Families and first-time flyers want a camera drone they can launch from a palm, fly in a living room or in still air outside, and watch live on a phone. The craft is a micro quadcopter with a fixed, forward-looking 720p camera. It should hold its height by itself, so that a beginner only has to steer. Beginners crash: a broken rotor must be replaceable without opening the body, and the cell must not be reachable without a tool.

The maker moulds small plastic toys and buys in its electronic parts. Its tool room builds only moulds that open along one line, and its small presses need about half a millimetre of section for plastic to run any distance. Final assembly is bench work with simple fixtures.

The craft must work with the maker's 2.4 GHz handset and with its USB charge lead, which gives 5 V through a keyed two-pin plug at 1.25 mm pitch. It will sell at about €40, which sets the factory cost below.

| Need | Target or limit |
|---|---|
| Volume | 100,000 a year |
| Plan size over turning rotors | 70 × 70 mm at most |
| Height | 30 mm at most |
| Mass ready to fly | 22 g at most |
| Supply | 3.7 V, 6.3 W in a hover with picture |
| Flight time | 0.08 h (4.8 min) |
| Recharge | 60 min at most |
| Control and picture reach | 10 m in the open |
| Thumb press on top, standing on a table | 30 N |
| Drop onto a wooden floor | 1 m, and still flies |
| Factory cost | €14 at most |

# The design

**Design decisions**

**1. What 22 g and 4.8 minutes ask for.** I budget 19.6 g. To climb and to recover from a tilt, I want thrust of at least 1.6 times the weight, so each rotor must give 8 g: 4 × 8 / 19.6 = 1.63. The flight takes 6.3 W × 0.08 h = 0.50 Wh. If nine tenths of the cell are usable, that means 0.56 Wh, or 150 mAh at 3.7 V. A 200 mAh pouch would fly longer but weighs about 1.6 g more, and thrust falls to 1.5 times the weight. The thumb's 30 N puts 7.5 N on each corner.

**2. Rotors of 30 mm, not the largest that fit.** With 2 mm between tips, the 70 mm limit would allow 34 mm rotors. At equal thrust, though, a larger directly driven rotor turns slower and needs more torque. By scaling, each motor's hover input falls only from 1.16 to 1.13 W. I take 30.1 mm rotors at 32 mm pitch: 1.9 mm between neighbouring tips and 62.1 mm overall.

**3. Brushed motors on direct drive.** Brushless motors would last longer, but each needs a three-phase driver where a brushed one needs a single MOSFET and a diode. The €14 decides for brushed. Gears would add wheels and bearings at four corners.
- The motor is coreless, 6 × 12 mm, 19,000 rpm/V and 1.5 Ω.
- At 50,000 rpm and 0.7 A it needs 50,000/19,000 + 0.7 × 1.5 = 3.7 V, which is all that the cell gives, so full thrust falls as the cell sags, and late in a flight it drops under the 1.6 times that I want. To hold that, the motor's winding or the cell must change.
- Torque there is 0.7 A × 0.5 mN·m/A = 0.35 mN·m, above the motor's rated 0.3, so full throttle is for short climbs. A hover needs 0.35 × 4.9 / 8 = 0.21. The motor's peak rating is 1.1.
- Hover is near 50,000 × √(19.6/32) = 39,000 rpm.

**4. The flight board is the frame.** A separate moulded frame of the same plan, about 7.5 cm² net of its holes and 1 mm thick, would add 0.8 g and one more piece. Instead the 0.8 mm FR-4 board is X-shaped, reaches all four motors and is clamped between two shells. The motors pass through 6.3 mm holes in it.

**5. The cell hangs under the board.** The blades sweep to within 7.6 mm of the craft's centre, so a 17.5 mm square cell on top would stand under them and push them up. The motors already reach 5.7 mm below the board, so a belly there adds only 3.4 mm below their cups. The 8 mm pouch has 0.35 mm of room a side. Above its film are 1.4 mm of foam space, for 0.8 mm of swelling.

**6. Video gets its own small board.** One board would need chips on its underside, facing a pouch that swells. I keep the chips on top and stand a 17 × 15 mm video board 2 mm higher, which clears the 1.4 mm power switch by 0.6 mm. Two silicone pads carry it. The board draws 0.25 A × 3.7 V = 0.93 W. Each 5 × 4 × 2 mm pad at 3 W/m K passes it at about 33 K/W, so the pair drops 15 K. Slots up to 2.2 mm high at the rear and on the left vent the space.

**7. Shells that open with a screwdriver only.** Clips alone would let a child reach the cell. Screws alone, at the arm roots, would leave the pod ends free to gape. I use both. Four loops on the lower shell snap over lugs, which they catch by 0.3 mm, with 0.2 mm of play. Four 1.2 × 6 mm screws at the arm roots then clamp shell, board and shell together. The main walls are 1.0 mm and the roof is 1.3 mm.

For the thumb load, 7.5 N acts 8.8 mm outside the belly's corner. Counting only the tray's two side walls, 1.0 × 3.6 mm each (4.3 mm³), the arm sees 66 / 4.3 = 15 MPa.

**8. Each motor is held from above.** Three crush ribs on a 5.92 mm circle grip the 6.0 mm can in the upper collar, and the lift pushes the can against the collar's lid. The lower cup keeps its foot square, with 0.1 mm of end play, and backs the motor when a propeller is pushed on. The motors therefore stay in place when the lower shell comes off, and their solder pads lie open.

**9. The camera sits in the seam.** Its lens axis is at the board's mid-height, in a notch of the board, so each shell forms half the surround and neither needs a side action. Two ribs behind the camera's base take a knock on the lens, and the flex runs up between them.

**10. Nylon rotors, as thin as the presses allow.** PA6 bends further than ABS before it breaks in a crash, so I use it. Blades are 0.55 to 0.6 mm thick in mid-chord, measured upright, and thinner near the tips. Thinner ones would fly better, but they wouldn't fill here. The hub pushes onto the 0.8 mm shaft over 4.3 mm. Pips under the clockwise blades and cups show which rotor goes where.

**11. Power, sensing and radio.**
- The cell gives 3.75 A steadily, against 3.1 A at full throttle.
- The 50 mA slide switch only commands a 10 A load switch.
- Each motor's MOSFET carries 5.7 A, against 2.4 A at stall. A shunt lets the controller stop blocked rotors.
- A gyro steadies the craft and a barometer under foam holds its height.
- The two wire aerials are 9 mm apart, so a quiet line stops the video transmitter while a control packet is due.

**Making, at 100,000 a year**

- Shells: injection moulded in ABS. The upper shell's side openings run to its rim. The steel for each clip window passes up through the loop, with edges leaning 3°.
- Propellers: injection moulded in PA6, in two mirrored forms.
- Boards: etched, routed and reflowed FR-4.
- Pads, cushion, foam cover and film: die-cut from adhesive sheet.
- Bought: motors, camera, cell, switch, socket, connector and screws.

**Wires**

- Motors: two 32 AWG leads each, along the cup's floor and up a duct to the arm's root.
- Cell: two 24 AWG leads and a thermistor lead, long enough to solder with the cell lying beside the board.
- Between the boards: four wires, plus the camera's flex to the video board.
- No wire crosses a moving joint.

**Assembly**

1. Populate and test the boards. Fit the camera and barometer cover to the video board, then stick it on its two pads. Solder the aerials and the four wires between the boards.
2. Lay the upper shell on its back, lower in the boards and press the camera home.
3. Press the motors through the board into their collars and solder their leads.
4. Stick on the cushion. Solder the cell with the switch off, then lay it with its film on the cushion.
5. Snap on the lower shell and drive the screws.
6. Push on the propellers, bind the handset and hover.

For service, the lower shell comes off once four screws are out and the four loops are sprung. A new cell or motor needs a soldering iron.

**Check against the brief**

| Target | Verdict |
|---|---|
| Volume | Not shown: moulded, die-cut and reflowed parts suit 100,000 a year, but press time and bench time, with 21 hand-soldered wire joints a craft, have to be worked out |
| Plan size | Met: 62.1 × 62.1 mm with bare rotors |
| Height | Met: 25.9 mm with bare rotors |
| Mass | Met by budget: 19.6 g with bare rotors |
| 3.7 V, 6.3 W | To be tested: motors 4.6 W and electronics 1.2 W, before wiring and driver losses |
| Flight time | To be tested: 0.9 × 0.15 Ah / 1.7 A = 4.8 min, with no margin even with bare rotors |
| Recharge | To be tested: 0.15 Ah / 0.25 A = 36 min, plus the final taper |
| Reach of 10 m | To be tested |
| 30 N press | To be tested: the arms are at 15 MPa, but the roof under the thumb isn't calculated |
| 1 m drop | To be tested |
| 720p picture | Met by the chosen camera. Live view on a phone isn't shown: the Wi-Fi link's frame rate and delay at 720p have to be measured |
| Height hold | To be tested |
| Handset and charge lead | 2.4 GHz receiver and keyed 1.25 mm socket fitted; pairing to be tested |
| Tool needed to reach the cell | Met: four screws |
| Rotor change with the body shut | To be tested: the push fit is reached from outside, but needs an estimated 27 N to pull off. If fingers can't do it, the hub's grip must be eased or a lever packed |
| Launch from a palm | Missed: the blades can injure the hand that launches it |
| Factory cost | Not costed: parts, moulding and labour have yet to be added up against €14. Brushed direct drive, the board as frame and moulds without slides serve it |

Besides the tests, the cost and the thrust late in a flight, three points stay open:
- The barometer lies beside the left vent, in the rotors' wash. If the craft won't hold its height, the sensor must move or that vent must close.
- The aerials are close together. Should the reach fall short, they must be moved apart.
- The clip legs reach an estimated 43 MPa at their roots as they snap, about where ABS yields. They must become longer or thinner, or catch by less than 0.3 mm.

A fourth is the gravest: the rotors are unguarded, and at 39,000 rpm beside a beginner's palm and face they can cut a finger or hurt an eye. Before release they need a guard that keeps within 70 mm across, 30 mm high and 22 g, and lets a broken rotor be changed with the body shut. Even 1 g of guard cuts thrust to 32 / 20.6 = 1.55 times the weight and raises the motors' hover input from 4.6 to 5.0 W. The craft then draws 6.7 W and flies for 0.50 Wh / 6.7 W = 4.5 min, which misses both targets. So the guard's openings, which must stop a finger and still pass the air, have to be worked out together with cell and thrust. The model still has bare rotors and no guard.

design.py (build123d, millimetres) builds the pieces and their assembly, and ends with product, the parts list, where each made piece names the folder of its shop programs. Its other words: bodies: what moves as one, the first standing still; joins: how the copies of a body hold; joints: a tree, each at 0 in the pose drawn; holds_by: the pair that keeps a setting, or hand, or load; stops: copies that meet at the end of a range; cables: drawn only; order: each copy with the way it comes from, and how far; show: about six seconds of the product at work; yearly: how many are made in a year; spec: the ratings, loads, sizes and flows of such a product; drives: what moves each axis; balances: it walks, flies, swims or balances. Part 1 of 2:

FILE: design.py
"""Palm-sized Wi-Fi camera quadcopter. The camera looks along -y; the switch is on the right side, -x."""
import math
from functools import cache

from build123d import *


# ---- Rotor pattern and levels above the soles
PITCH = 32                                  # between neighbouring motors
ARM = PITCH / math.sqrt(2)                  # centre to motor
BOARD_T = 0.8
SEAM = 13.1                                 # middle of the flight board, and the lens axis
LOWER_RIM = SEAM - BOARD_T / 2
UPPER_RIM = SEAM + BOARD_T / 2
WALL = 1.0                                  # of both shells
ROOF, ROOF_Z = 1.3, 15.3                    # the canopy is thicker from where it bridges the vents
DRAFT = 1
FAR = 30                                    # length of a cut that runs out of the piece

# ---- Plan: four hollow arcs between four round pods
WAIST = 10.9                                # centre to the nearest point of a side
WAIST_R = 14.5
WAIST_CENTRE = WAIST + WAIST_R
POD_R = 4.55
ARM_END = 21.5                              # the arms end inside the pods
ROOM_END, TRAY_END = 18.5, 18.9             # and their rooms before the motor bores

# ---- Upper shell
DOME = [(0, 20.9), (4, 20.6), (8, 19.8), (11.5, 19.0), (14.5, 18.4), (18, 17.9), (ARM_END, 17.7)]      # radius, height
# angle along a side, height of its lower crease, inset and height of its upper crease
FLANK = [(0, 17.3, 2.3, 19.7), (12.5, 17.1, 2.2, 19.5), (25, 16.6, 2.0, 19.0), (37.5, 16.0, 1.7, 18.3), (50, 15.6, 1.5, 17.8), (62.5, 15.5, 1.5, 17.7)]
FLANK_LEAN = 3
CREASE_R, BROW_R = 1.0, 0.6
GROOVE_W, GROOVE_AT = 0.25, 0.45            # a fine groove along each bevel, at this part of its height
STEP_Z, STEP_R, POD_BULGE = 17.5, 4.2, 0.1
COLLAR_Z, COLLAR_R, COLLAR_HOLE = 20.0, 3.8, 3.9
EDGE_R = 0.2
LUG_R, LUG_Z, LUG_LAND, LUG_ANGLE = 5.0, 14.2, 0.25, 35     # a barb of 0.3 on a 45 degree ramp
SWITCH_NOTCH_W, SWITCH_NOTCH_Z = 4.4, 15.1
VENT_W, VENT_Z = 11.3, 15.7                 # at the rear and on the left
VENT_TOOTH_W, VENT_TOOTH_H, VENT_TOOTH_PITCH = 1.2, 0.6, 2.9
LAMP_AT, LAMP_HOLE = (-7.1, 5.4), 1.0       # the video lamp's hole in the canopy

# ---- Lower shell
HULL_Z, HULL_R, HULL_LEAN = 9.1, 1.8, 5
BELLY_W, BELLY_Z, BELLY_CORNER, BELLY_EDGE = 20.2, 2.2, 1.2, 0.7
BULB_Z, BULB_KNEE = 9.6, (4.35, 10.7)
CUP_Z, CUP_TOP_R, CUP_R, CUP_FLOOR, SOLE_R = 5.6, 3.9, 3.8, 0.9, 0.3
PRONG_W, PRONG_TIP_W, PRONG_GAP, PRONG_TIP_GAP, PRONG_TIP_R, PRONG_CORNER = 3.7, 3.1, 4.8, 5.1, 3.45, 0.6
DUCT_W, DUCT_REACH, DUCT_CORNER = 3.6, 4.7, 0.8
DUCT_WALL = 0.9
CLIP_Z, CLIP_IN, CLIP_OUT, CLIP_KNEE, CLIP_LEG = 15.6, 4.7, 5.65, 11.2, 0.85
CLIP_ANGLE, CLIP_WINDOW, CLIP_CORNER, CLIP_PLAY, CLIP_TAPER = 106, 78, 0.9, 0.2, 0.05
CLIP_ROOT, CLIP_CROTCH, CROTCH_R, KNEE_R = 9.2, 10.7, 0.25, 0.8
SHUT_OFF = 3                                # degrees off the pull where a mould's halves shut on each other; the edges of each clip's window lean so
RELIEF_R, RELIEF_Z, RELIEF_FROM, RELIEF_TO = 4.0, 10.5, 30, 68      # frees the legs of each clip
LED_WINDOW_W, LED_WINDOW_H = 3.2, 1.1
SOCKET_NOTCH_W, SOCKET_NOTCH_Z = 5, 9.2
PIP_D, PIP_H, PIP_AT = 1.0, 0.2, 4         # under each clockwise cup and blade, so that like goes on like

# ---- Nose
NOSE_W, NOSE_BACK = 9.8, 9.4                # the shells meet here, in a notch of the board
PLINTH_W, PLINTH_FRONT, PLINTH_CORNER, PLINTH_EDGE = 7.8, 11.6, 0.5, 0.3
PLINTH_BACK = BELLY_W / 2                   # its underside runs into the belly's wall
BEZEL = [(3.7, 12.1), (3.45, 12.65), (2.9, 13.0), (2.9, 13.1)]      # radius, distance ahead of the centre
CAMERA_PLAY, CAMERA_CRUSH = 0.1, 0.05       # a side: the pocket is free, its ribs and flats are tight
SHOULDER_GAP, SHOULDER_T = 4.6, 0.9         # two ribs behind the camera take a knock on its lens; the flex runs between them

# ---- Screws: thread-forming, 1.2 x 6, from below
SCREW_AT, SCREW_D, SCREW_L, SCREW_HEAD_D, SCREW_HEAD_H = 15.8, 1.2, 6, 2.3, 1.0
SCREW_SEAT, COUNTERBORE_D, CLEAR_D, PILOT_D, PILOT_TOP = 10.9, 2.6, 1.4, 0.95, 17.4     # two diameters of thread in the boss
BOSS_D, TRAY_BOSS_D = 2.8, 3.3
SHELF_Z, SHELF_FROM = 11.7, 13.5

# ---- Motor: coreless, 6 x 12, shaft 0.8
MOTOR_D, MOTOR_L, MOTOR_Z, MOTOR_PLAY = 6, 12, 7.0, 0.1
LID_Z = MOTOR_Z + MOTOR_L                   # underside of the collar's lid, against which the motor is pressed
SHAFT_D, SHAFT_OUT = 0.8, 5
BORE_D, BORE_END_D, LEAD_IN = 6.2, 6.06, 0.3                # at the board, and at both ends of the can
SEAT_D, SEAT_H, RIB_R, RIB_RAMP = 5.92, 3.8, 0.5, 0.8       # three crush ribs in the collar grip the can; the cup holds its foot square
CAN_WALL, CAP_STEP, CAP_FLOOR, CAP_H = 0.3, 0.5, 0.7, 1.9
TUBE_D, BUSH_D, BUSH_L, BUSH_PLAY = 1.9, 1.5, 1, 0.03
MAGNET_D, MAGNET_Z, MAGNET_L = 4, 3.4, 7
COIL_IN, COIL_OUT, COIL_Z, COIL_L, DISC_T, COMMUTATOR_D, COMMUTATOR_Z = 4.3, 5.1, 2.3, 8.5, 0.7, 1.4, 0.9
BRUSH_T, BRUSH_H = 0.1, 0.6

# ---- Propeller, from the underside of its hub
HUB_Z, HUB_H, STEM_D, HUB_D = 19.7, 6.2, 3.1, 3.3
HUB_FLAT, DIMPLE_D, DIMPLE_H = 1.0, 0.8, 0.1
SKIRT_Z, SKIRT_ANGLE, SKIRT_R = 2.6, 40, 0.6        # between the blades the dome runs down the stem in a rounded V
HUB_BORE, HUB_SEAT, HUB_SEAT_L = 0.85, 0.72, 1.6    # three flats guide the 0.8 shaft and crush on its end; 27 N pull it off
HUB_GRIP = MOTOR_Z + MOTOR_L + SHAFT_OUT - HUB_Z
ROTOR_R, BLADE_Z, BLADE_ROOT = 15.1, 4.0, 1.0
CHORD, CHORD_AT, ROOT_CHORD = 4.4, 8, 2.2
ROOT_ANGLE, TIP_ANGLE, CAMBER_R = 28, 14, 11
ROOT_T, TIP_T, BLADE_LAND = 0.6, 0.55, 0.25

# ---- Flight board, with its switch and socket
BOARD_HOLE_D, NOTCH_PLAY, NOTCH_BACK, NOTCH_CORNER = 6.3, 0.2, 9.0, 0.5
LED_AT = (BOARD_HOLE_D / 2 + POD_R) / 2     # from a motor's axis, outward
MOTOR_PAD_AT, MOTOR_PAD_GAP = 13.3, 4.6     # from the centre, at the root of each arm
SWITCH_X, SWITCH_L, SWITCH_W, SWITCH_H, SWITCH_WALL = -8.45, 6.7, 2.7, 1.4, 0.2
# MSK-12C02: places of its three pins along y (the second is the common), two pegs, and four anchors
SWITCH_PINS, SWITCH_PIN_L, SWITCH_PIN_W, SWITCH_PIN_T = (2.25, -0.75, -2.25), 0.9, 0.4, 0.15
PEG_PITCH, PEG_D, PEG_L, PEG_HOLE, ANCHOR_PITCH, ANCHOR_L = 3, 0.75, 0.5, 0.9, 2.2, 0.5
KNOB_W, KNOB_H, KNOB_OUT, SLIDER_L, SWITCH_TRAVEL, SLIDER_PLAY = 1.3, 1.0, 1.6, 3.6, 1.5, 0.04
SOCKET_X, SOCKET_L, SOCKET_W, SOCKET_H, SOCKET_WALL = -8.9, 4.2, 4.25, 3.3, 0.5      # two pins at 1.25 pitch, keyed
PIN_PITCH, PIN_W, TAIL_L, TAB_L, TAB_W, TAB_X = 1.25, 0.3, 0.9, 1.8, 0.9, 0.6
CELL_PAD_AT, THERMISTOR_PAD_AT = (-7.8, 5.3), (-6.9, 3.9)       # plus; minus is its mirror image
LINK_X, LINK_Y, LINK_PITCH = -1.5, 9.0, 1.3
LINK_XS = [LINK_X + (k - 1.5) * LINK_PITCH for k in range(4)]
AERIAL_AT, AERIAL_Z = (5.0, -8.1), 15.6
AERIAL_TURN = [(6.3, -9.0, (4, -3)), (9.5, -9.0, (1, 1)), (10.1, -6.7, (-0.1, 1))]      # x, y, heading
AERIAL_R, AERIAL_ARC = WAIST_R + WALL + 0.7, (15, 0, -15, -30, -38)                     # about the centre of the left side

# ---- Video board, camera, cell and foam
VIDEO_L, VIDEO_W, VIDEO_CORNER = 17, 15, 1
VIDEO_LINK_Y, VIDEO_AERIAL_AT = 6.4, (-7.3, 3.0)
VIDEO_AERIAL_CURL = [((-6.8, 1.5, 17.9), (0.3, -1, 0.1)), ((-6.2, -3.2, 18.1), (0, -1, 0)), ((-4.2, -5.2, 18.2), (1, 0, 0)), ((-2.2, -3.5, 18.7), (0.2, 1, 0.1)),
                     ((0, 3, 18.9), (0, 1, -0.1)), ((-2.2, 5.2, 18.5), (-1, 0, 0)), ((-4.2, 3.2, 18.6), (0, -1, 0))]        # place, heading
PAD_L, PAD_W, PAD_T, PAD_AT, PAD_CORNER = 5, 4, 2, [(-3.2, -5.4), (3.6, 5.4)], 0.5
CUSHION_L, CUSHION_W, FOAM_T = 13, 15, 2
BAROMETER_AT, COVER_L, COVER_W, COVER_T = (7.9, 4.7), 3, 3.5, 1.5
FILM_L, FILM_W, FILM_T, FILM_X = 13, 16.5, 0.1, 2.2
VIDEO_Z = UPPER_RIM + PAD_T
FPC_Y, FPC_L, FPC_W, FPC_H, FPC_GRIP = -5.3, 8.1, 3.2, 1.0, 2.0      # 21 ways at 0.3 pitch
FLEX_W, FLEX_T, FLEX_R, FLEX_FOOT = 6.6, 0.2, 1.0, 2.5
FLEX_NECK_W, FLEX_NECK_L = 4.2, 1.5
CAMERA_W, CAMERA_BACK, CAMERA_T, HOLDER_D, HOLDER_FRONT = 6, 9.4, 1.2, 5.3, 12.1
BARREL_D, BARREL_FRONT, IRIS_D, LENS_D, LENS_SUNK = 4.2, 13.1, 1.9, 1.3, 0.3
# The pouch holds 2.1 cm3, 150 mAh at 265 Wh/l. It has 0.35 of room a side, and 1.4 of foam above it for 0.8 of swelling.
CELL_W, CELL_T, CELL_EDGE = 17.5, 8, 0.8
TERRACE_L, TERRACE_W, TERRACE_H, TERRACE_Z = 2.6, 15, 3.6, 1.2      # it meets the belly's wall before the pouch can meet the socket
WRAP_T, WRAP_LAP = 0.1, 2                   # polyimide tape over the cell's end
CELL_Z = BELLY_Z + WALL
THIN_WIRE_D, CELL_LEAD_D = 0.4, 1.0         # 32 and 24 AWG
LEAD_GAP, CELL_LANES = 1.2, (-8.55, -7.45, -6.7)    # between a motor's leads; x of the cell's three leads on its terrace

# ---- Rotors: corner, angle of its arm, sense from above, blade angle as it stands
ROTORS = [("front right", 225, 1, -72), ("front left", 315, -1, -74), ("rear left", 45, 1, 0), ("rear right", 135, -1, -78)]

FOOT = (Align.CENTER, Align.CENTER, Align.MIN)
HEAD = (Align.CENTER, Align.CENTER, Align.MAX)


def slope(degrees):
    return math.tan(math.radians(degrees))


def corners(radius=ARM):
    """The four diagonals, with x pointing outward."""
    return PolarLocations(radius, 4, start_angle=45)


def on_arm(angle, outward=0, across=0, z=0):
    """A point beside the motor of the arm at that angle."""
    return tuple(Vector(ARM + outward, across, z).rotate(Axis.Z, angle))


def sector(profile, angle, middle=0):
    """A profile of (radius, height) turned through an angle about z."""
    with BuildPart() as ring:
        with BuildSketch(Plane.XZ.rotated((0, 0, middle - angle / 2))):
            Polygon(*profile, align=None)
        revolve(axis=Axis.Z, revolution_arc=angle)
    return ring.part


# ---------------------------------------------------------------- skin

@cache
def flank(inset):
    """What the front side takes off the canopy: an upright band, a crease, and a grooved bevel that arch together."""
    sections = []
    for angle, crease, depth, top in [(-a, *rest) for a, *rest in FLANK[:0:-1]] + FLANK:
        knee = Vector(WAIST_R + (crease - UPPER_RIM) * slope(FLANK_LEAN), crease)
        up = Vector(slope(FLANK_LEAN), 1).normalized()
        over = (Vector(WAIST_R + depth, top) - knee).normalized()
        middle = (up + over).normalized()
        knee += Vector(middle.Y, -middle.X) * (inset / middle.dot(up))
        low, high = knee - up * ((knee.Y - HULL_Z) / up.Y), knee + over * (top - crease + 2.5)
        ledge = knee + over * (GROOVE_AT * (top - crease) / over.Y)
        groove = [] if inset else [ledge, ledge + Vector(GROOVE_W, 0), ledge + over * (1.2 * GROOVE_W / over.X)]
        inward = Vector(0, 1).rotate(Axis.Z, -angle)
        with BuildSketch(Plane((0, -WAIST_CENTRE, 0), x_dir=inward, z_dir=inward.cross(Vector(0, 0, 1)))) as section:
            Polygon((2, low.Y), low, knee, *groove, high, (2, high.Y), align=None)
            fillet(section.vertices().sort_by_distance(knee)[0], CREASE_R)
        sections.append(section.sketch)
    with BuildPart() as side:
        loft(sections)
    return side.part


@cache
def canopy(inset=0):
    """The X-shaped dome; with an inset, the room under it."""
    end = ROOM_END + WALL - inset if inset else ARM_END
    with BuildPart() as dome:
        with BuildSketch(Plane.XZ):
            with BuildLine():
                crown = Spline([(r, z - inset) for r, z in DOME], tangents=[(1, 0), (1, -0.05)])
                Polyline(crown @ 1, (ARM_END, SEAM - inset), (0, SEAM - inset), crown @ 0)
            make_face()
            Rectangle(2 * end, 2 * FAR, mode=Mode.INTERSECT)
        revolve(axis=Axis.Z)
        with PolarLocations(0, 4):
            add(flank(inset), mode=Mode.SUBTRACT)
        if not inset:
            fillet([edge for edge in dome.faces().sort_by(Axis.Z)[-1].outer_wire().edges() if edge.length > WAIST], BROW_R)
    return dome.part


@cache
def hull(inset=0):
    """The X-shaped tray with rounded sides; with an inset, the room in it."""
    floor, top = HULL_Z + inset, SEAM + inset
    with BuildPart() as side:
        with BuildSketch(Plane.XZ) as section:
            knee = (WAIST_R + inset + (LOWER_RIM - floor) * slope(HULL_LEAN), floor)
            rim = (WAIST_R + inset + (LOWER_RIM - top) * slope(HULL_LEAN), top)
            out = WAIST_R + 2 * HULL_R
            Polygon((0, floor - 1), (out, floor - 1), (out, floor), knee, rim, (0, top), align=None)
            fillet(section.vertices().sort_by_distance(knee)[0], HULL_R - inset)
        revolve(axis=Axis.Z)
    with BuildPart() as tray:
        with Locations((0, 0, floor)):
            Cylinder(TRAY_END + WALL - inset if inset else ARM_END, top - floor, align=FOOT)
        with PolarLocations(WAIST_CENTRE, 4):
            add(side.part, mode=Mode.SUBTRACT)
    return tray.part


@cache
def belly(inset=0):
    """The cell's box; with an inset, the room in it."""
    with BuildPart() as box:
        with BuildSketch(Plane.XY.offset(BELLY_Z + inset)):
            RectangleRounded(BELLY_W - 2 * inset, BELLY_W - 2 * inset, BELLY_CORNER - inset * 0.6)
        extrude(amount=(UPPER_RIM if inset else HULL_Z + HULL_R) - BELLY_Z - inset, taper=-DRAFT)
        fillet(box.edges().group_by(Axis.Z)[0], BELLY_EDGE - inset * 0.4)
    return box.part


@cache
def upper_pod():
    """Barrel, step and collar over one motor, with the lug that the clip catches."""
    with BuildPart() as pod:
        with BuildSketch(Plane.XZ) as section:
            with BuildLine():
                ThreePointArc((POD_R, UPPER_RIM), ((POD_R + STEP_R) / 2 + POD_BULGE, (UPPER_RIM + STEP_Z) / 2), (STEP_R, STEP_Z))
                Polyline((STEP_R, STEP_Z), (COLLAR_R + (COLLAR_Z - STEP_Z) * slope(DRAFT), STEP_Z), (COLLAR_R, COLLAR_Z), (0, COLLAR_Z), (0, UPPER_RIM), (POD_R, UPPER_RIM))
            make_face()
            fillet([section.vertices().sort_by_distance(p)[0] for p in ((STEP_R, STEP_Z), (COLLAR_R, COLLAR_Z))], EDGE_R)
        revolve(axis=Axis.Z)
        add(sector([(STEP_R, UPPER_RIM), (POD_R, UPPER_RIM), (LUG_R, LUG_Z - LUG_LAND), (LUG_R, LUG_Z), (STEP_R, LUG_Z)], LUG_ANGLE))
    return pod.part


@cache
def clip_window():
    """The opening between a clip's legs, narrowing from their knees up to its bar."""
    apex = (HULL_Z - CLIP_KNEE) * slope(SHUT_OFF) / math.sin(math.radians(CLIP_WINDOW / 2))
    with BuildPart() as window:
        with BuildSketch(Plane.XY.offset(HULL_Z)):
            Polygon((apex, 0), *[(apex + FAR, way * FAR * slope(CLIP_WINDOW / 2)) for way in (-1, 1)], align=None)
        extrude(amount=LUG_Z + CLIP_PLAY - HULL_Z, taper=SHUT_OFF)
    return window.part


@cache
def clip():
    """The loop that bridges the seam outside a pod."""
    knee, inner_knee, crotch, buried = (CLIP_IN + CLIP_LEG, CLIP_KNEE), (CLIP_IN - CLIP_TAPER, CLIP_KNEE + 0.2), (RELIEF_R + CLIP_TAPER, CLIP_CROTCH), RELIEF_R - 0.4
    with BuildPart() as loop:
        with BuildSketch(Plane.XZ.rotated((0, 0, -CLIP_ANGLE / 2))) as section:
            Polygon((CUP_TOP_R - CLIP_TAPER, CLIP_ROOT), knee, (CLIP_OUT + CLIP_TAPER, LOWER_RIM), (CLIP_OUT, CLIP_Z), (CLIP_IN, CLIP_Z), inner_knee, crotch,
                    (RELIEF_R - 2 * CLIP_TAPER, CLIP_KNEE), (buried, CLIP_KNEE), (buried, CLIP_ROOT), align=None)
            for corner, radius in ((knee, KNEE_R), (inner_knee, KNEE_R), (crotch, CROTCH_R)):
                fillet(section.vertices().sort_by_distance(corner)[0], radius)
        revolve(axis=Axis.Z, revolution_arc=CLIP_ANGLE)
        fillet(loop.edges().group_by(Axis.Z)[-1].filter_by(GeomType.LINE), CLIP_CORNER)
        add(clip_window(), mode=Mode.SUBTRACT)
    return loop.part


def clip_reliefs():
    """A pocket in the bulb behind each leg of a clip, so that the leg can spring."""
    profile = [(RELIEF_R, RELIEF_Z), (POD_R, RELIEF_Z), (POD_R + 0.1, SEAM), (RELIEF_R - (SEAM - RELIEF_Z) * slope(DRAFT), SEAM)]
    return [sector(profile, RELIEF_TO - RELIEF_FROM, way * (RELIEF_FROM + RELIEF_TO) / 2) for way in (1, -1)]


@cache
def lower_pod():
    """Bulb, motor cup, lead duct, two foot prongs and the clip."""
    root = CUP_Z + SOLE_R
    with BuildPart() as prongs:
        with BuildSketch(Plane.XZ) as round_side:
            Polygon((0, 0), (PRONG_TIP_R, 0), (CUP_R, root), (0, root), align=None)
            fillet(round_side.vertices().sort_by_distance((PRONG_TIP_R, 0))[0], SOLE_R)
        revolve(axis=Axis.Z)
        with BuildSketch(Plane.XZ) as side:
            Polygon((-PRONG_TIP_W / 2, 0), (PRONG_TIP_W / 2, 0), (PRONG_W / 2, root), (-PRONG_W / 2, root), align=None)
            fillet(side.vertices().group_by(Axis.Y)[0], PRONG_CORNER)
        extrude(amount=POD_R, both=True, mode=Mode.INTERSECT)
        with BuildSketch(Plane.YZ) as flat_side:
            Polygon((PRONG_TIP_GAP / 2, 0), (POD_R, 0), (POD_R, root), (PRONG_GAP / 2, root), align=None)
            fillet(flat_side.vertices().sort_by_distance((0, 0))[0], SOLE_R)
            mirror(about=Plane.YZ)
        extrude(amount=POD_R, both=True, mode=Mode.INTERSECT)
    with BuildPart() as pod:
        with BuildSketch(Plane.XZ):
            with BuildLine():
                Spline((POD_R, LOWER_RIM), BULB_KNEE, (CUP_TOP_R, BULB_Z), tangents=[(-slope(DRAFT), -1), (-1, -1)])
                Line((CUP_TOP_R, BULB_Z), (CUP_R, root))
                RadiusArc((CUP_R, root), (CUP_R - SOLE_R, CUP_Z), SOLE_R)
                Polyline((CUP_R - SOLE_R, CUP_Z), (0, CUP_Z), (0, LOWER_RIM), (POD_R, LOWER_RIM))
            make_face()
        revolve(axis=Axis.Z)
        add(prongs.part)
        with BuildSketch(Plane.XY.offset(CUP_Z)):
            with Locations((-DUCT_REACH / 2, 0)):
                RectangleRounded(DUCT_REACH, DUCT_W, DUCT_CORNER)
        duct = extrude(amount=SHELF_Z - CUP_Z - 1, taper=-DRAFT, mode=Mode.PRIVATE)
        add(duct.fillet(SOLE_R, duct.edges().group_by(Axis.Z)[0]))
        add(clip_reliefs(), mode=Mode.SUBTRACT)
        add(clip())
    return pod.part


@cache
def camera_surround():
    """Square plinth and round bezel, whole; each shell takes its half."""
    (outer, shoulder), knee, (inner, step), (_, front) = BEZEL
    with BuildPart() as nose:
        with BuildSketch(Plane.XZ.offset(PLINTH_BACK)):
            with Locations((0, SEAM)):
                RectangleRounded(PLINTH_W, PLINTH_W, PLINTH_CORNER)
        extrude(amount=PLINTH_FRONT - PLINTH_BACK)
        fillet(nose.edges().group_by(Axis.Y)[0], PLINTH_EDGE)
        with BuildSketch(Plane.XY.offset(SEAM)):
            with BuildLine():
                ThreePointArc((outer, -shoulder), (knee[0], -knee[1]), (inner, -step))
                Polyline((inner, -step), (inner, -front), (0, -front), (0, -WAIST), (outer, -WAIST), (outer, -shoulder))
            make_face()
        revolve(axis=Axis((0, 0, SEAM), (0, 1, 0)))
    return nose.part


@cache
def camera_pocket():
    """The room for the camera. In each shell two ribs crush on its base and two flats on its holder; the mouth at the seam flares."""
    half, front = CAMERA_W / 2 + CAMERA_PLAY, CAMERA_BACK + CAMERA_T
    with BuildPart() as pocket:
        with Locations((0, -(NOTCH_BACK + front) / 2, SEAM)):
            Box(2 * half, front - NOTCH_BACK, 2 * half)
        with Locations((0, CAMERA_T / 2 - front, SEAM)), GridLocations(CAMERA_W + 2 * (RIB_R - CAMERA_CRUSH), 0, 2, 1):
            Cylinder(RIB_R, 2 * half, mode=Mode.SUBTRACT)
        with BuildSketch(Plane.XY.offset(SEAM)):
            with Locations((0, -(NOTCH_BACK + front) / 2)):
                Rectangle(2 * (half + LEAD_IN), front - NOTCH_BACK + 2 * LEAD_IN)
        extrude(amount=3 * LEAD_IN, both=True, taper=30)
        with BuildSketch(Plane.XZ.offset(CAMERA_BACK)):
            with Locations((0, SEAM)):
                Circle(HOLDER_D / 2 + CAMERA_PLAY)
                Rectangle(HOLDER_D - 2 * CAMERA_CRUSH, HOLDER_D - 2 * CAMERA_CRUSH, rotation=45, mode=Mode.INTERSECT)
        extrude(amount=HOLDER_FRONT + CAMERA_PLAY - CAMERA_BACK)
        with Locations(Plane.XZ.offset(CAMERA_BACK)), Locations((0, SEAM)):
            Cylinder(BARREL_D / 2 + CAMERA_PLAY, BARREL_FRONT + 1 - CAMERA_BACK, align=FOOT)
    return pocket.part


@cache
def camera_shoulders():
    """They hang from the canopy, and press the camera's base against the front of its pocket."""
    face, back = -CAMERA_BACK - CAMERA_CRUSH, SHOULDER_T - CAMERA_BACK
    with BuildPart() as shoulders:
        for x in (SHOULDER_GAP / 2, -PLINTH_W / 2):
            with BuildSketch(Plane.YZ.offset(x)):
                Polygon((face + LEAD_IN, UPPER_RIM), (back, UPPER_RIM), (back + (COLLAR_Z - UPPER_RIM) * slope(DRAFT), COLLAR_Z), (face, COLLAR_Z), (face, UPPER_RIM + 2 * LEAD_IN), align=None)
            extrude(amount=(PLINTH_W - SHOULDER_GAP) / 2)
        add(canopy(WALL), mode=Mode.INTERSECT)
    return shoulders.part


def side_notch(width, root, end, angle):
    """A notch from the level root to the level end through the side that faces angle, narrowing for draft."""
    narrow = width / 2 - abs(end - root) * slope(3)
    with BuildPart() as notch:
        with BuildSketch(Plane.YZ.rotated((0, 0, angle)).offset(WAIST - 2 * WALL)) as section:
            Polygon((-width / 2, root), (width / 2, root), (narrow, end), (-narrow, end), align=None)
            fillet(section.vertices().filter_by_position(Axis.Y, end - 0.1, end + 0.1), EDGE_R)
        extrude(amount=4 * WALL)
    return notch.part


def socket_notch():
    return side_notch(SOCKET_NOTCH_W, SEAM, SOCKET_NOTCH_Z, 180)


@cache
def upper_notches():
    """The switch's notch on the right, and the divided vent slots at the rear and on the left."""
    with BuildPart() as notches:
        add(side_notch(SWITCH_NOTCH_W, SEAM, SWITCH_NOTCH_Z, 180))
        for angle in (0, 90):
            add(side_notch(VENT_W, SEAM, VENT_Z, angle))
            with BuildSketch(Plane.YZ.rotated((0, 0, angle))):
                with Locations((0, VENT_Z)), GridLocations(VENT_TOOTH_PITCH, 0, 3, 1):
                    Rectangle(VENT_TOOTH_W, 2 * VENT_TOOTH_H)
            extrude(amount=FAR, mode=Mode.SUBTRACT)
    return notches.part


@cache
def collar_bore():
    """A motor's seat, and the hub's hole."""
    with BuildPart() as bore:
        with BuildSketch(Plane.XZ):
            Polygon((0, UPPER_RIM), (BORE_D / 2 + LEAD_IN, UPPER_RIM), (BORE_D / 2, UPPER_RIM + LEAD_IN), (BORE_END_D / 2, LID_Z),
                    (COLLAR_HOLE / 2, LID_Z), (COLLAR_HOLE / 2, COLLAR_Z), (0, COLLAR_Z), align=None)
        revolve(axis=Axis.Z)
        with Locations((0, 0, LID_Z - SEAT_H)), PolarLocations(SEAT_D / 2 + RIB_R, 3):
            Cylinder(RIB_R, SEAT_H, align=FOOT, mode=Mode.SUBTRACT)
            Cone(RIB_R / 2, RIB_R, RIB_RAMP, align=HEAD, mode=Mode.SUBTRACT)
    return bore.part


@cache
def cup_bore():
    """The room for a motor's foot, the way of its leads under it and up the duct, and the window of its LED."""
    floor = MOTOR_Z - MOTOR_PLAY
    with BuildPart() as bore:
        with BuildSketch(Plane.XZ):
            Polygon((0, floor), (MOTOR_D / 2 - LEAD_IN / 2, floor), (BORE_END_D / 2, floor + CAP_STEP), (BORE_D / 2, LOWER_RIM - 2 * LEAD_IN),
                    (BORE_D / 2 + LEAD_IN / 2, LOWER_RIM), (0, LOWER_RIM), align=None)
        revolve(axis=Axis.Z)
        with BuildSketch(Plane.XY.offset(CUP_Z + CUP_FLOOR)):
            with Locations((-(DUCT_REACH - DUCT_WALL) / 2, 0)):
                RectangleRounded(DUCT_REACH - DUCT_WALL, DUCT_W - 2 * DUCT_WALL, EDGE_R)
        extrude(amount=LOWER_RIM - CUP_Z - CUP_FLOOR, taper=-DRAFT)
        with BuildSketch(Plane.XY.offset(LOWER_RIM - LED_WINDOW_H)):
            Rectangle(CLIP_IN, LED_WINDOW_W, align=(Align.MIN, Align.CENTER))
        extrude(amount=LED_WINDOW_H, taper=-DRAFT)
    return bore.part


# ---------------------------------------------------------------- made pieces

@cache
def make_upper_shell():
    with BuildPart() as room:
        add(split(canopy(WALL), Plane.XY.offset(ROOF_Z), Keep.BOTTOM, mode=Mode.PRIVATE))
        add(canopy(ROOF))
        with BuildSketch(Plane.XY.offset(SEAM - WALL)):       # cheeks beside the camera
            with Locations((0, -NOSE_BACK)):
                Rectangle(PLINTH_W, 2 * HULL_R, align=(Align.CENTER, Align.MAX))
        extrude(amount=DOME[0][1] - SEAM, taper=-DRAFT / 2, mode=Mode.SUBTRACT)
        with BuildSketch(Plane.XY.offset(SEAM - WALL)):       # screw bosses
            with corners(SCREW_AT):
                Circle(BOSS_D / 2)
        extrude(amount=DOME[0][1] - SEAM, taper=-DRAFT, mode=Mode.SUBTRACT)
    with BuildPart() as shell:
        add(canopy())
        with BuildSketch(Plane.XY.offset(UPPER_RIM)):         # the board's place; only the nose reaches the seam
            Circle(FAR)
            with Locations((0, -NOSE_BACK)):
                Rectangle(NOSE_W, WAIST, align=(Align.CENTER, Align.MAX), mode=Mode.SUBTRACT)
        extrude(amount=-BOARD_T, mode=Mode.SUBTRACT)
        add(split(camera_surround(), Plane.XY.offset(SEAM), Keep.TOP, mode=Mode.PRIVATE))
        with corners():
            add(upper_pod())
        add(room.part, mode=Mode.SUBTRACT)
        with corners():
            add(collar_bore(), mode=Mode.SUBTRACT)
        add(camera_pocket(), mode=Mode.SUBTRACT)
        add(camera_shoulders())
        add(upper_notches(), mode=Mode.SUBTRACT)
        with Locations((*LAMP_AT, STEP_Z)):
            Cylinder(LAMP_HOLE / 2, FAR, align=FOOT, mode=Mode.SUBTRACT)
        with Locations((0, 0, UPPER_RIM)), corners(SCREW_AT):
            Cylinder(PILOT_D / 2, PILOT_TOP - UPPER_RIM, align=FOOT, mode=Mode.SUBTRACT)
            Cone(CLEAR_D / 2, PILOT_D / 2, LEAD_IN, align=FOOT, mode=Mode.SUBTRACT)
    return shell.part


@cache
def make_lower_shell():
    with BuildPart() as room:
        add(hull(WALL))
        with BuildSketch(Plane.XY.offset(SHELF_Z)):           # a shelf over each screw head
            Circle(FAR)
            Circle(SHELF_FROM, mode=Mode.SUBTRACT)
        extrude(amount=-SHELF_Z, mode=Mode.SUBTRACT)
        with Locations((0, 0, SHELF_Z)), corners(SCREW_AT):   # screw bosses
            Cylinder(TRAY_BOSS_D / 2, FAR, align=FOOT, mode=Mode.SUBTRACT)
        with Locations((0, -WAIST, HULL_Z)):                  # cheeks beside the camera
            Box(NOSE_W, 2 * (WAIST - NOTCH_BACK), FAR, align=FOOT, mode=Mode.SUBTRACT)
        add(belly(WALL))
    with BuildPart() as shell:
        add(hull())
        with BuildSketch(Plane.XY.offset(LOWER_RIM)):         # the board's place; only the nose reaches the seam
            Circle(FAR)
            with Locations((0, -NOTCH_BACK)):
                Rectangle(NOSE_W, WAIST, align=(Align.CENTER, Align.MAX), mode=Mode.SUBTRACT)
        extrude(amount=BOARD_T, mode=Mode.SUBTRACT)
        add(belly())
        add(split(camera_surround(), Plane.XY.offset(SEAM), Keep.BOTTOM, mode=Mode.PRIVATE))
        with corners():
            add(lower_pod())
        with Locations([on_arm(angle, z=CUP_Z) for _, angle, sense, _ in ROTORS if sense < 0]):
            Cylinder(PIP_D / 2, PIP_H, align=HEAD)
        add(room.part, mode=Mode.SUBTRACT)
        with corners():
            add(cup_bore(), mode=Mode.SUBTRACT)
        add(camera_pocket(), mode=Mode.SUBTRACT)
        add(socket_notch(), mode=Mode.SUBTRACT)
        with Locations((0, 0, SCREW_SEAT)), corners(SCREW_AT):
            Cylinder(COUNTERBORE_D / 2, SCREW_SEAT - HULL_Z, align=HEAD, mode=Mode.SUBTRACT)
            Cylinder(CLEAR_D / 2, SEAM - SCREW_SEAT, align=FOOT, mode=Mode.SUBTRACT)
    return shell.part


def blade_stations():
    """Radius, chord, angle and thickness along a blade: an elliptic outline that twists flat toward the tip."""
    rows = []
    for part in (0, 1 / 4, 1 / 2, 3 / 4):
        rows.append((BLADE_ROOT + part * (CHORD_AT - BLADE_ROOT), ROOT_CHORD + (CHORD - ROOT_CHORD) * math.sin(part * math.pi / 2)))
    for turn in (0, 14, 28, 42, 55, 66, 76, 84):
        rows.append((CHORD_AT + (ROTOR_R - CHORD_AT) * math.sin(math.radians(turn)), CHORD * math.cos(math.radians(turn))))
    inboard = lambda r: ((ROTOR_R - r) / (ROTOR_R - BLADE_ROOT)) ** 2
    return [(r, chord, TIP_ANGLE + (ROOT_ANGLE - TIP_ANGLE) * inboard(r), TIP_T + (ROOT_T - TIP_T) * inboard(r)) for r, chord in rows]


def camber_line(half, angle, edge=0, crown=0):
    """The three control points of a blade's camber line, lifted by edge at its ends and by crown in its middle."""
    sag, rise = half ** 2 / (2 * CAMBER_R), half * slope(angle)
    return [(-half, BLADE_Z - rise - sag + edge), (0, BLADE_Z + sag + 2 * crown - edge), (half, BLADE_Z + rise - sag + edge)]


@cache
def blade():
    sections = []
    for radius, chord, angle, thickness in blade_stations():
        half = chord / 2 * math.cos(math.radians(angle))
        crown = (BLADE_LAND + (thickness - BLADE_LAND) * min(1, chord / ROOT_CHORD)) / 2
        with BuildSketch(Plane.YZ.offset(radius)) as section:
            with BuildLine():
                back = Bezier(*camber_line(half, angle, BLADE_LAND / 2, crown))
                face = Bezier(*camber_line(half, angle, -BLADE_LAND / 2, -crown))
                Line(back @ 0, face @ 0)
                Line(back @ 1, face @ 1)
            make_face()
        sections.append(section.sketch)
    with BuildPart() as wing:
        loft(sections)
    return wing.part


def under_skirt():
    """All that lies below the dome's edge."""
    reach, high = HUB_D, SKIRT_Z + HUB_D * slope(SKIRT_ANGLE)
    with BuildPart() as below:
        with BuildSketch(Plane.XZ) as section:
            Polygon((-reach, -1), (reach, -1), (reach, high), (0, SKIRT_Z), (-reach, high), align=None)
            fillet(section.vertices().sort_by_distance((0, SKIRT_Z))[0], SKIRT_R)
        extrude(amount=reach, both=True)
    return below.part


@cache
def make_propeller_a():
    """Turns anticlockwise, seen from above."""
    with BuildPart() as propeller:
        Cylinder(HUB_D / 2, HUB_H, align=FOOT)
        fillet(propeller.edges().group_by(Axis.Z)[-1], (HUB_D - HUB_FLAT) / 2)
        add(under_skirt(), mode=Mode.SUBTRACT)
        Cone(STEM_D / 2 - BLADE_Z * slope(DRAFT / 2), STEM_D / 2, BLADE_Z + LEAD_IN, align=FOOT)
        with Locations((0, 0, HUB_H)):
            Cylinder(DIMPLE_D / 2, DIMPLE_H, align=HEAD, mode=Mode.SUBTRACT)
        with PolarLocations(0, 2):
            add(blade())
        for flats, depth in ((HUB_SEAT, HUB_GRIP), (SHAFT_D, HUB_GRIP - HUB_SEAT_L)):
            with BuildSketch():
                Circle(HUB_BORE / 2)
                RegularPolygon(flats / 2, 3, major_radius=False, mode=Mode.INTERSECT)
            extrude(amount=depth, mode=Mode.SUBTRACT)
        Cone(HUB_BORE / 2 + LEAD_IN / 2, HUB_BORE / 2 - LEAD_IN / 2, 2 * LEAD_IN, align=FOOT, mode=Mode.SUBTRACT)
    return propeller.part


@cache
def make_propeller_b():
    """Turns clockwise, seen from above."""
    with BuildPart() as propeller:
        add(mirror(make_propeller_a(), Plane.XZ, mode=Mode.PRIVATE))
        with Locations((0, 0, BLADE_Z)), PolarLocations(PIP_AT, 2):
            Sphere(PIP_D / 2, arc_size2=0, align=HEAD)
    return propeller.part


@cache
def flight_outline():
    with BuildSketch() as plan:
        Circle(ARM_END)
        with PolarLocations(WAIST_CENTRE, 4):
            Circle(WAIST_R, mode=Mode.SUBTRACT)
        with corners():
            Circle(POD_R)
        fillet([v for v in plan.vertices() if abs(math.hypot(abs(v.X) - PITCH / 2, abs(v.Y) - PITCH / 2) - POD_R) < 0.01 and math.hypot(v.X, v.Y) < ARM_END], NOTCH_CORNER)
        with Locations((0, -NOTCH_BACK)):
            RectangleRounded(NOSE_W + 2 * NOTCH_PLAY, WAIST, NOTCH_CORNER, align=(Align.CENTER, Align.MAX), mode=Mode.SUBTRACT)
        with corners():
            Circle(BOARD_HOLE_D / 2, mode=Mode.SUBTRACT)
        with corners(SCREW_AT):
            Circle(CLEAR_D / 2, mode=Mode.SUBTRACT)
    return plan.sketch


def make_flight_board():
    """The frame of the craft: its bare edge is the pale line between the shells."""
    with BuildPart() as board:
        extrude(flight_outline(), amount=BOARD_T)
        with Locations((SWITCH_X, 0)), GridLocations(0, PEG_PITCH, 1, 2):
            Cylinder(PEG_HOLE / 2, BOARD_T, align=FOOT, mode=Mode.SUBTRACT)
    return board.part


def video_outline():
    with BuildSketch() as plan:
        RectangleRounded(VIDEO_L, VIDEO_W, VIDEO_CORNER)
    return plan.sketch


def make_video_board():
    with BuildPart() as board:
        extrude(video_outline(), amount=BOARD_T)
    return board.part


def make_thermal_pad():
    """Filled silicone of 3 W/m K, adhesive on both faces: two carry the video board, and lead its heat into the flight board."""
    with BuildPart() as pad:
        with BuildSketch():
            RectangleRounded(PAD_L, PAD_W, PAD_CORNER)
        extrude(amount=PAD_T)
    return pad.part


def make_cell_cushion():
    """Adhesive on both faces, it covers the pouch; squeezed by 30%, it presses the cell onto the belly's floor."""
    with BuildPart() as cushion:
        with BuildSketch():
            RectangleRounded(CUSHION_L, CUSHION_W, PAD_CORNER)
        extrude(amount=FOAM_T)
    return cushion.part


def make_barometer_cover():
    """Open-cell foam under the video board, squeezed by 30% onto the barometer, against the rotors' wash and daylight. Only its top is adhesive, so the sensor's port stays open."""
    with BuildPart() as cover:
        with BuildSketch():
            RectangleRounded(COVER_L, COVER_W, PAD_CORNER)
        extrude(amount=COVER_T)
    return cover.part


def make_cell_insulator():
    """Adhesive film on the pouch, between it and the parts under the flight board."""
    with BuildPart() as film:
        with BuildSketch():
            RectangleRounded(FILM_L, FILM_W, PAD_CORNER)
        extrude(amount=FILM_T)
    return film.part


# ---------------------------------------------------------------- bought pieces

def make_motor_can():
    """Steel can with the tube that carries magnet and bushes."""
    inner, lid = MOTOR_D / 2 - CAN_WALL, MOTOR_L - CAN_WALL
    with BuildPart() as can:
        with BuildSketch(Plane.XZ) as section:
            Polygon((inner, CAP_STEP), (MOTOR_D / 2, CAP_STEP), (MOTOR_D / 2, MOTOR_L), (BUSH_D / 2, MOTOR_L), (BUSH_D / 2, MAGNET_Z),
                    (TUBE_D / 2, MAGNET_Z), (TUBE_D / 2, lid), (inner, lid), align=None)
            fillet(section.vertices().sort_by_distance((MOTOR_D / 2, MOTOR_L))[0], CAN_WALL)
        revolve(axis=Axis.Z)
    return can.part


def make_motor_magnet():
    with BuildPart() as magnet:
        with BuildSketch(Plane.XY.offset(MAGNET_Z)):
            Circle(MAGNET_D / 2)
            Circle(TUBE_D / 2, mode=Mode.SUBTRACT)
        extrude(amount=MAGNET_L)
    return magnet.part


def make_motor_bush():
    with BuildPart() as bush:
        with BuildSketch():
            Circle(BUSH_D / 2)
            Circle((SHAFT_D + BUSH_PLAY) / 2, mode=Mode.SUBTRACT)
        extrude(amount=BUSH_L)
    return bush.part


def make_motor_end_cap():
    """Takes the shaft's end load, and holds the two brushes."""
    outer = MOTOR_D / 2 - CAN_WALL
    with BuildPart() as cap:
        Cylinder(outer, CAP_H, align=FOOT)
        with Locations((0, 0, CAP_FLOOR)):
            Cylinder(COIL_IN / 2, CAP_H, align=FOOT, mode=Mode.SUBTRACT)
        with Locations((0, 0, CAP_H)), PolarLocations(COMMUTATOR_D / 2 + BRUSH_T / 2 + BUSH_PLAY / 2, 2):
            Box(BRUSH_T, COIL_IN, BRUSH_H, align=HEAD)
    return cap.part


def make_motor_winding():
    """The bell-shaped coil on its commutator."""
    with BuildPart() as winding:
        with BuildSketch(Plane.XZ):
            Polygon((SHAFT_D / 2, COMMUTATOR_Z), (COMMUTATOR_D / 2, COMMUTATOR_Z), (COMMUTATOR_D / 2, COIL_Z), (COIL_OUT / 2, COIL_Z), (COIL_OUT / 2, COIL_Z + COIL_L),
                    (COIL_IN / 2, COIL_Z + COIL_L), (COIL_IN / 2, COIL_Z + DISC_T), (SHAFT_D / 2, COIL_Z + DISC_T), align=None)
        revolve(axis=Axis.Z)
    return winding.part


def make_motor_shaft():
    with BuildPart() as shaft:
        with Locations((0, 0, CAP_FLOOR)):
            Cylinder(SHAFT_D / 2, MOTOR_L + SHAFT_OUT - CAP_FLOOR, align=FOOT)
        chamfer(shaft.edges().filter_by(GeomType.CIRCLE), SHAFT_D / 8)
    return shaft.part


def make_camera():
    """Sensor base, lens holder and barrel, along z from the base's back."""
    length = BARREL_FRONT - CAMERA_BACK
    with BuildPart() as camera:
        Box(CAMERA_W, CAMERA_W, CAMERA_T, align=FOOT)
        Cylinder(HOLDER_D / 2, HOLDER_FRONT - CAMERA_BACK, align=FOOT)
        Cylinder(BARREL_D / 2, length, align=FOOT)
        chamfer(camera.edges().group_by(Axis.Z)[-1], EDGE_R)
        with Locations((0, 0, length)):
            Cone(LENS_D / 2, IRIS_D / 2, LENS_SUNK, align=HEAD, mode=Mode.SUBTRACT)
            Cylinder(LENS_D / 2, 3 * LENS_SUNK, align=HEAD, mode=Mode.SUBTRACT)
    return camera.part


def make_camera_lens():
    front = BARREL_FRONT - CAMERA_BACK - LENS_SUNK
    with BuildPart() as lens:
        with BuildSketch(Plane.XZ):
            with BuildLine():
                TangentArc((0, front + LENS_SUNK / 2), (LENS_D / 2, front), tangent=(1, 0))
                Polyline((LENS_D / 2, front), (LENS_D / 2, front - 2 * LENS_SUNK), (0, front - 2 * LENS_SUNK), (0, front + LENS_SUNK / 2))
            make_face()
        revolve(axis=Axis.Z)
    return lens.part


def make_camera_flex():
    """Up the camera's back, then rearward into its connector; the origin is on the lens axis."""
    level, end = VIDEO_Z + BOARD_T + FPC_H / 2 - SEAM, CAMERA_BACK + FPC_Y - FPC_W / 2 + FPC_GRIP
    with BuildPart() as flex:
        with BuildSketch(Plane.YZ) as section:
            Polygon((0, -FLEX_FOOT), (FLEX_T, -FLEX_FOOT), (FLEX_T, level - FLEX_T / 2), (end, level - FLEX_T / 2), (end, level + FLEX_T / 2), (0, level + FLEX_T / 2), align=None)
            fillet(section.vertices().sort_by_distance((FLEX_T, level - FLEX_T / 2))[0], FLEX_R)
            fillet(section.vertices().sort_by_distance((0, level + FLEX_T / 2))[0], FLEX_R + FLEX_T)
        extrude(amount=FLEX_W / 2, both=True)
        with GridLocations(FLEX_NECK_W + FLEX_W, 0, 2, 1):
            Box(FLEX_W, 2 * FLEX_NECK_L, FAR, mode=Mode.SUBTRACT)
    return flex.part


def make_camera_connector():
    with BuildPart() as connector:
        Box(FPC_L, FPC_W, FPC_H, align=FOOT)
        with Locations((0, (FPC_GRIP - FPC_W) / 2, FPC_H / 2)):
            Box(FLEX_W + 0.1, FPC_GRIP, FLEX_T, mode=Mode.SUBTRACT)
    return connector.part


def make_cell():
    with BuildPart() as cell:
        with Locations((TERRACE_L / 2, 0)):
            Box(CELL_W - TERRACE_L, CELL_W, CELL_T, align=FOOT)
        fillet(cell.edges(), CELL_EDGE)
    return cell.part


def make_cell_terrace():
    """The pouch's sealed end, with tabs and protection strip under polyimide tape."""
    with BuildPart() as terrace:
        with Locations(((TERRACE_L - CELL_W) / 2, 0, TERRACE_Z)):
            Box(TERRACE_L, TERRACE_W, TERRACE_H, align=FOOT)
        fillet(terrace.edges().group_by(Axis.X)[0], CELL_EDGE / 2)
        with BuildSketch(Plane.XZ) as wrap:
            with Locations((TERRACE_L - CELL_W / 2 - WRAP_T, TERRACE_Z)):
                Rectangle(WRAP_LAP, CELL_T + WRAP_T - TERRACE_Z, align=Align.MIN)
            fillet(wrap.vertices().sort_by_distance((-CELL_W, CELL_T))[0], CELL_EDGE + WRAP_T)
        extrude(amount=TERRACE_W / 2, both=True)
        add(make_cell(), mode=Mode.SUBTRACT)
    return terrace.part


def make_switch_case():
    with BuildPart() as case:
        Box(SWITCH_W, SWITCH_L, SWITCH_H, align=FOOT)
        with Locations((0, 0, SWITCH_H / 2)):
            Box(SWITCH_W - 2 * SWITCH_WALL, SLIDER_L + SWITCH_TRAVEL, KNOB_H + SLIDER_PLAY, mode=Mode.SUBTRACT)
            with Locations((-SWITCH_W / 2, 0)):
                Box(SWITCH_W, KNOB_W + SWITCH_TRAVEL + EDGE_R, KNOB_H + SLIDER_PLAY, mode=Mode.SUBTRACT)
        with Locations([((SWITCH_W + SWITCH_PIN_L) / 2, y) for y in SWITCH_PINS]):
            Box(SWITCH_PIN_L, SWITCH_PIN_W, SWITCH_PIN_T, align=FOOT)
        with GridLocations(ANCHOR_PITCH, SWITCH_L + ANCHOR_L, 2, 2):
            Box(SWITCH_PIN_W, ANCHOR_L, SWITCH_PIN_T, align=FOOT)
        with GridLocations(0, PEG_PITCH, 1, 2):
            Cylinder(PEG_D / 2, PEG_L, align=HEAD)
    return case.part


def make_switch_knob():
    with BuildPart() as knob:
        with BuildSketch(Plane.XY.offset((SWITCH_H - KNOB_H) / 2)) as plan:
            Rectangle(SWITCH_W - 2 * SWITCH_WALL - SLIDER_PLAY, SLIDER_L)
            Rectangle(SWITCH_W / 2 + KNOB_OUT, KNOB_W, align=(Align.MAX, Align.CENTER))
            fillet(plan.vertices().group_by(Axis.X)[0], EDGE_R)
        extrude(amount=KNOB_H)
    return knob.part


def make_charge_socket():
    """Hangs under the board, its mouth toward -x: housing with a key slot, two pins, tails and solder tabs."""
    with BuildPart() as socket:
        Box(SOCKET_L, SOCKET_W, SOCKET_H, align=HEAD)
        with Locations((-SOCKET_WALL, 0, -SOCKET_H / 2)):
            Box(SOCKET_L, SOCKET_W - 2 * SOCKET_WALL, SOCKET_H - 2 * SOCKET_WALL, mode=Mode.SUBTRACT)
        with Locations((-SOCKET_L / 2, 0, -SOCKET_H)):
            Box(SOCKET_L / 2, PIN_PITCH, SOCKET_WALL, align=FOOT, mode=Mode.SUBTRACT)
        with GridLocations(0, PIN_PITCH, 1, 2):
            with Locations((0, 0, -SOCKET_H / 2)):
                Box(SOCKET_L - SOCKET_WALL, PIN_W, PIN_W)
            with Locations((SOCKET_L / 2, 0)):
                Box(2 * TAIL_L, PIN_W, PIN_W, align=HEAD)
        with Locations((TAB_X, 0)):
            Box(TAB_L, SOCKET_W + 2 * TAB_W, PIN_W, align=HEAD)
    return socket.part

def make_screw():
    with BuildPart() as screw:
        with BuildSketch(Plane.XZ) as section:
            Polygon((0, -SCREW_L), (0.1, -SCREW_L), (SCREW_D / 2, 0.8 * SCREW_D - SCREW_L), (SCREW_D / 2, 0), (SCREW_HEAD_D / 2, 0), (SCREW_HEAD_D / 2, SCREW_HEAD_H), (0, SCREW_HEAD_H), align=None)
            fillet(section.vertices().sort_by_distance((SCREW_HEAD_D / 2, SCREW_HEAD_H))[0], SCREW_HEAD_H / 2)
        revolve(axis=Axis.Z)
        with Locations((0, 0, SCREW_HEAD_H)), PolarLocations(0, 2, angular_range=180):
            Box(SCREW_D, SCREW_D / 4, SCREW_HEAD_H / 2, align=HEAD, mode=Mode.SUBTRACT)
    return screw.part


# ---------------------------------------------------------------- places

MOTOR_PLACES = [Location(on_arm(angle, z=MOTOR_Z), (0, 0, angle)) for _, angle, _, _ in ROTORS]
PROPELLER_PLACES = {way: [Location(on_arm(angle, z=HUB_Z), (0, 0, turn)) for _, angle, sense, turn in ROTORS if sense == way] for way in (1, -1)}
CAMERA_PLACE = Location((0, -CAMERA_BACK, SEAM), (90, 0, 0))

if __name__ == "__main__":
    can, magnet, bush, cap = make_motor_can(), make_motor_magnet(), make_motor_bush(), make_motor_end_cap()
    winding, shaft, screw, pad = make_motor_winding(), make_motor_shaft(), make_screw(), make_thermal_pad()
    assembly = Compound(children=[
        Location() * make_lower_shell(),  # Lower shell-1
        Location() * make_upper_shell(),  # Upper shell-1
        Location((0, 0, LOWER_RIM)) * make_flight_board(),  # Flight board-1
        Location((0, 0, VIDEO_Z)) * make_video_board(),  # Video board-1
        *[place * make_propeller_a() for place in PROPELLER_PLACES[1]],  # Propeller A
        *[place * make_propeller_b() for place in PROPELLER_PLACES[-1]],  # Propeller B
        *[place * can for place in MOTOR_PLACES],  # Motor can
        *[place * magnet for place in MOTOR_PLACES],  # Motor magnet
        *[place * Pos(0, 0, z) * bush for place in MOTOR_PLACES for z in (MAGNET_Z, MOTOR_L - BUSH_L)],  # Motor bush
        *[place * cap for place in MOTOR_PLACES],  # Motor end cap
        *[place * winding for place in MOTOR_PLACES],  # Motor winding
        *[place * shaft for place in MOTOR_PLACES],  # Motor shaft
        CAMERA_PLACE * make_camera(),  # Camera-1
        CAMERA_PLACE * make_camera_lens(),  # Camera lens-1
        Location((0, -CAMERA_BACK, SEAM)) * make_camera_flex(),  # Camera flex-1
        Location((0, FPC_Y, VIDEO_Z + BOARD_T)) * make_camera_connector(),  # Camera connector-1
        Location((0, 0, CELL_Z)) * make_cell(),  # Cell-1
        Location((0, 0, CELL_Z)) * make_cell_terrace(),  # Cell terrace-1
        Location((FILM_X, 0, CELL_Z + CELL_T)) * make_cell_insulator(),  # Cell insulator-1
        Location((FILM_X, 0, LOWER_RIM - FOAM_T)) * make_cell_cushion(),  # Cell cushion-1
        *[Location((x, y, UPPER_RIM)) * pad for x, y in PAD_AT],  # Thermal pad
        Location((*BAROMETER_AT, VIDEO_Z - COVER_T)) * make_barometer_cover(),  # Barometer cover-1
        Location((SWITCH_X, 0, UPPER_RIM)) * make_switch_case(),  # Switch case-1
        Location((SWITCH_X, -SWITCH_TRAVEL / 2, UPPER_RIM)) * make_switch_knob(),  # Switch knob-1
        Location((SOCKET_X, 0, LOWER_RIM)) * make_charge_socket(),  # Charge socket-1
        *[Location(on_arm(angle, SCREW_AT - ARM, z=SCREW_SEAT), (180, 0, 0)) * screw for _, angle, _, _ in ROTORS],  # Screw
    ])

MOTOR = "coreless brushed DC motor 6 x 12, 3.7 V 2.6 W, 19000 rpm/V, shaft 0.8 (two CW, two CCW)"
CAMERA = "720p CMOS camera module 6 x 6, OV3660 with JPEG encoder, 2.8 V and 1.5 V, fixed focus, on a 21-way flex"
CELL = "lithium polymer pouch cell 801818, 3.7 V 150 mAh 25C (50C for 10 s), with protection circuit and 10k thermistor"
SWITCH = "side slide switch MSK-12C02, SMD, with detents, 12 V 50 mA"
MOTOR_PARTS = [[f"Motor {part}-{k}" for part in ("can", "magnet", "end cap", "winding", "shaft")] + [f"Motor bush-{2 * k - 1}", f"Motor bush-{2 * k}"] for k in (1, 2, 3, 4)]
PROPELLERS = ["Propeller A-1", "Propeller B-1", "Propeller A-2", "Propeller B-2"]
UP, DOWN = [0, 0, 1], [0, 0, -1]


def cable(diameter, finish, *points):
    return {"d": diameter, "finish": finish, "through": [["frame", list(at), list(way)] for at, way in points]}


def motor_lead(angle, side, finish):
    """From the end cap along the cup's floor, up the duct, and round the screw boss to its pad at the arm's root."""
    across, beside, bend = side * LEAD_GAP / 2, side * (TRAY_BOSS_D / 2 + THIN_WIRE_D), 3.2 * THIN_WIRE_D
    floor, level, duct = CUP_Z + CUP_FLOOR + THIN_WIRE_D / 2, LOWER_RIM - 0.75 * THIN_WIRE_D, (MOTOR_D / 2 + DUCT_REACH - DUCT_WALL) / 2 + 0.1
    slant = Vector(-1, 0).rotate(Axis.Z, -side * 30)
    inward, aside = Vector(-1, 0).rotate(Axis.Z, angle), slant.rotate(Axis.Z, angle)
    return cable(THIN_WIRE_D, finish, (on_arm(angle, -1, across, floor), inward), (on_arm(angle, bend - duct, across, floor), inward),
                 (on_arm(angle, -duct, across, floor + bend), UP), (on_arm(angle, -duct, across, level - bend), UP),
                 (on_arm(angle, bend * slant.X - duct, across + bend * slant.Y, level), aside), (on_arm(angle, SCREW_AT - ARM, beside, level), inward),
                 (on_arm(angle, MOTOR_PAD_AT - ARM, side * MOTOR_PAD_GAP / 2, LOWER_RIM - THIN_WIRE_D / 2), inward))


def cell_lead(diameter, finish, lane, pad):
    """From the far end of the terrace, under the socket and up to its pad: 14 long, so that the cell lies aside while it is soldered."""
    (x, y), z = pad, CELL_Z + TERRACE_Z + TERRACE_H + diameter / 2
    side, bend = math.copysign(1, y), min(LOWER_RIM - z, abs(y) - SOCKET_W / 2 + 2 * diameter)
    along = (0, side, 0)
    return cable(diameter, finish, ((lane, -side * (TERRACE_W / 2 - 1), z), along), ((lane, y - side * bend, z), along), ((x, y, LOWER_RIM), UP))


def link_wire(x, finish):
    """Up behind the video board, over its edge and down onto its pad."""
    top, bend = VIDEO_Z + BOARD_T, (LINK_Y - VIDEO_LINK_Y) / 2
    return cable(THIN_WIRE_D, finish, ((x, LINK_Y, UPPER_RIM), UP), ((x, LINK_Y, top), UP), ((x, LINK_Y - bend, top + bend), (0, -1, 0)), ((x, VIDEO_LINK_Y, top), DOWN))


def flight_aerial():
    """A quarter wave: up beside the nose, round the front left arm's root, and along the left wall into the rear left arm."""
    bend = 4 * THIN_WIRE_D
    root = [((x, y, AERIAL_Z), (*way, 0)) for x, y, way in AERIAL_TURN]
    wall = [(Vector(-AERIAL_R, 0, AERIAL_Z).rotate(Axis.Z, turn) + Vector(WAIST_CENTRE, 0), Vector(0, 1).rotate(Axis.Z, turn)) for turn in AERIAL_ARC]
    return cable(THIN_WIRE_D, "grey plastic", ((*AERIAL_AT, UPPER_RIM), UP), ((*AERIAL_AT, AERIAL_Z - bend), UP), *root, *wall)


def video_aerial():
    """A quarter wave, curled under the right half of the crown, 9 from the other."""
    return cable(THIN_WIRE_D, "grey plastic", ((*VIDEO_AERIAL_AT, VIDEO_Z + BOARD_T), UP), *VIDEO_AERIAL_CURL)


product = {
    "name": "Micro camera quadcopter",
    "yearly": 100000,
    "pieces": {
        "Lower shell": {"folder": "lower_shell", "material": "ABS", "finish": "#121214 plastic"},
        "Upper shell": {"folder": "upper_shell", "material": "ABS", "finish": "#0c0c10 plastic"},
        "Flight board": {"folder": "flight_board", "material": "FR4", "finish": "#d6cda6 plastic"},
        "Video board": {"folder": "video_board", "material": "FR4", "finish": "green plastic"},
        "Propeller A": {"folder": "propeller_a", "material": "PA6", "finish": "#1a1a1a plastic"},
        "Propeller B": {"folder": "propeller_b", "material": "PA6", "finish": "#1a1a1a plastic"},
        "Thermal pad": {"folder": "thermal_pad", "material": "silicone", "finish": "#8a8f96 plastic"},
        "Cell cushion": {"folder": "cell_cushion", "material": "foam", "finish": "#404040 plastic"},
        "Barometer cover": {"folder": "barometer_cover", "material": "foam", "finish": "#404040 plastic"},
        "Cell insulator": {"folder": "cell_insulator", "material": "PC", "finish": "#e8e8e8 plastic"},
        "Motor can": {"bought": MOTOR, "material": "steel DC01", "finish": "chrome", "grams": 0.55},
        "Motor magnet": {"bought": MOTOR, "finish": "blackened steel", "grams": 0.48},
        "Motor bush": {"bought": MOTOR, "material": "sintered bronze", "finish": "brass", "grams": 0.01},
        "Motor end cap": {"bought": MOTOR, "material": "PA6", "finish": "white plastic", "grams": 0.04},
        "Motor winding": {"bought": MOTOR, "material": "copper", "finish": "copper", "grams": 0.25},
        "Motor shaft": {"bought": MOTOR, "material": "stainless steel 420", "finish": "chrome", "grams": 0.06},
        "Camera": {"bought": CAMERA, "finish": "#38363a plastic", "grams": 0.2},
        "Camera lens": {"bought": CAMERA, "finish": "#4a3f8c plastic", "grams": 0.01},
        "Camera flex": {"bought": CAMERA, "finish": "#b8741a plastic", "grams": 0.03},
        "Camera connector": {"bought": "FPC connector FH26-21S, 21 ways at 0.3 pitch, flip lock", "finish": "#e0d8c0 plastic", "grams": 0.05},
        "Cell": {"bought": CELL, "finish": "aluminium", "grams": 4.3},
        "Cell terrace": {"bought": CELL, "finish": "#d99a14 plastic", "grams": 0.4},
        "Switch case": {"bought": SWITCH, "finish": "zinc steel", "grams": 0.06},
        "Switch knob": {"bought": SWITCH, "finish": "#c9a25a plastic", "grams": 0.02},
        "Charge socket": {"bought": "charge socket, 2 pins at 1.25 pitch, keyed, right-angle SMD, 1 A", "finish": "#dcc89a plastic", "grams": 0.08},
        "Screw": {"bought": "TAPPING 1.2x6", "finish": "blackened steel"},
    },
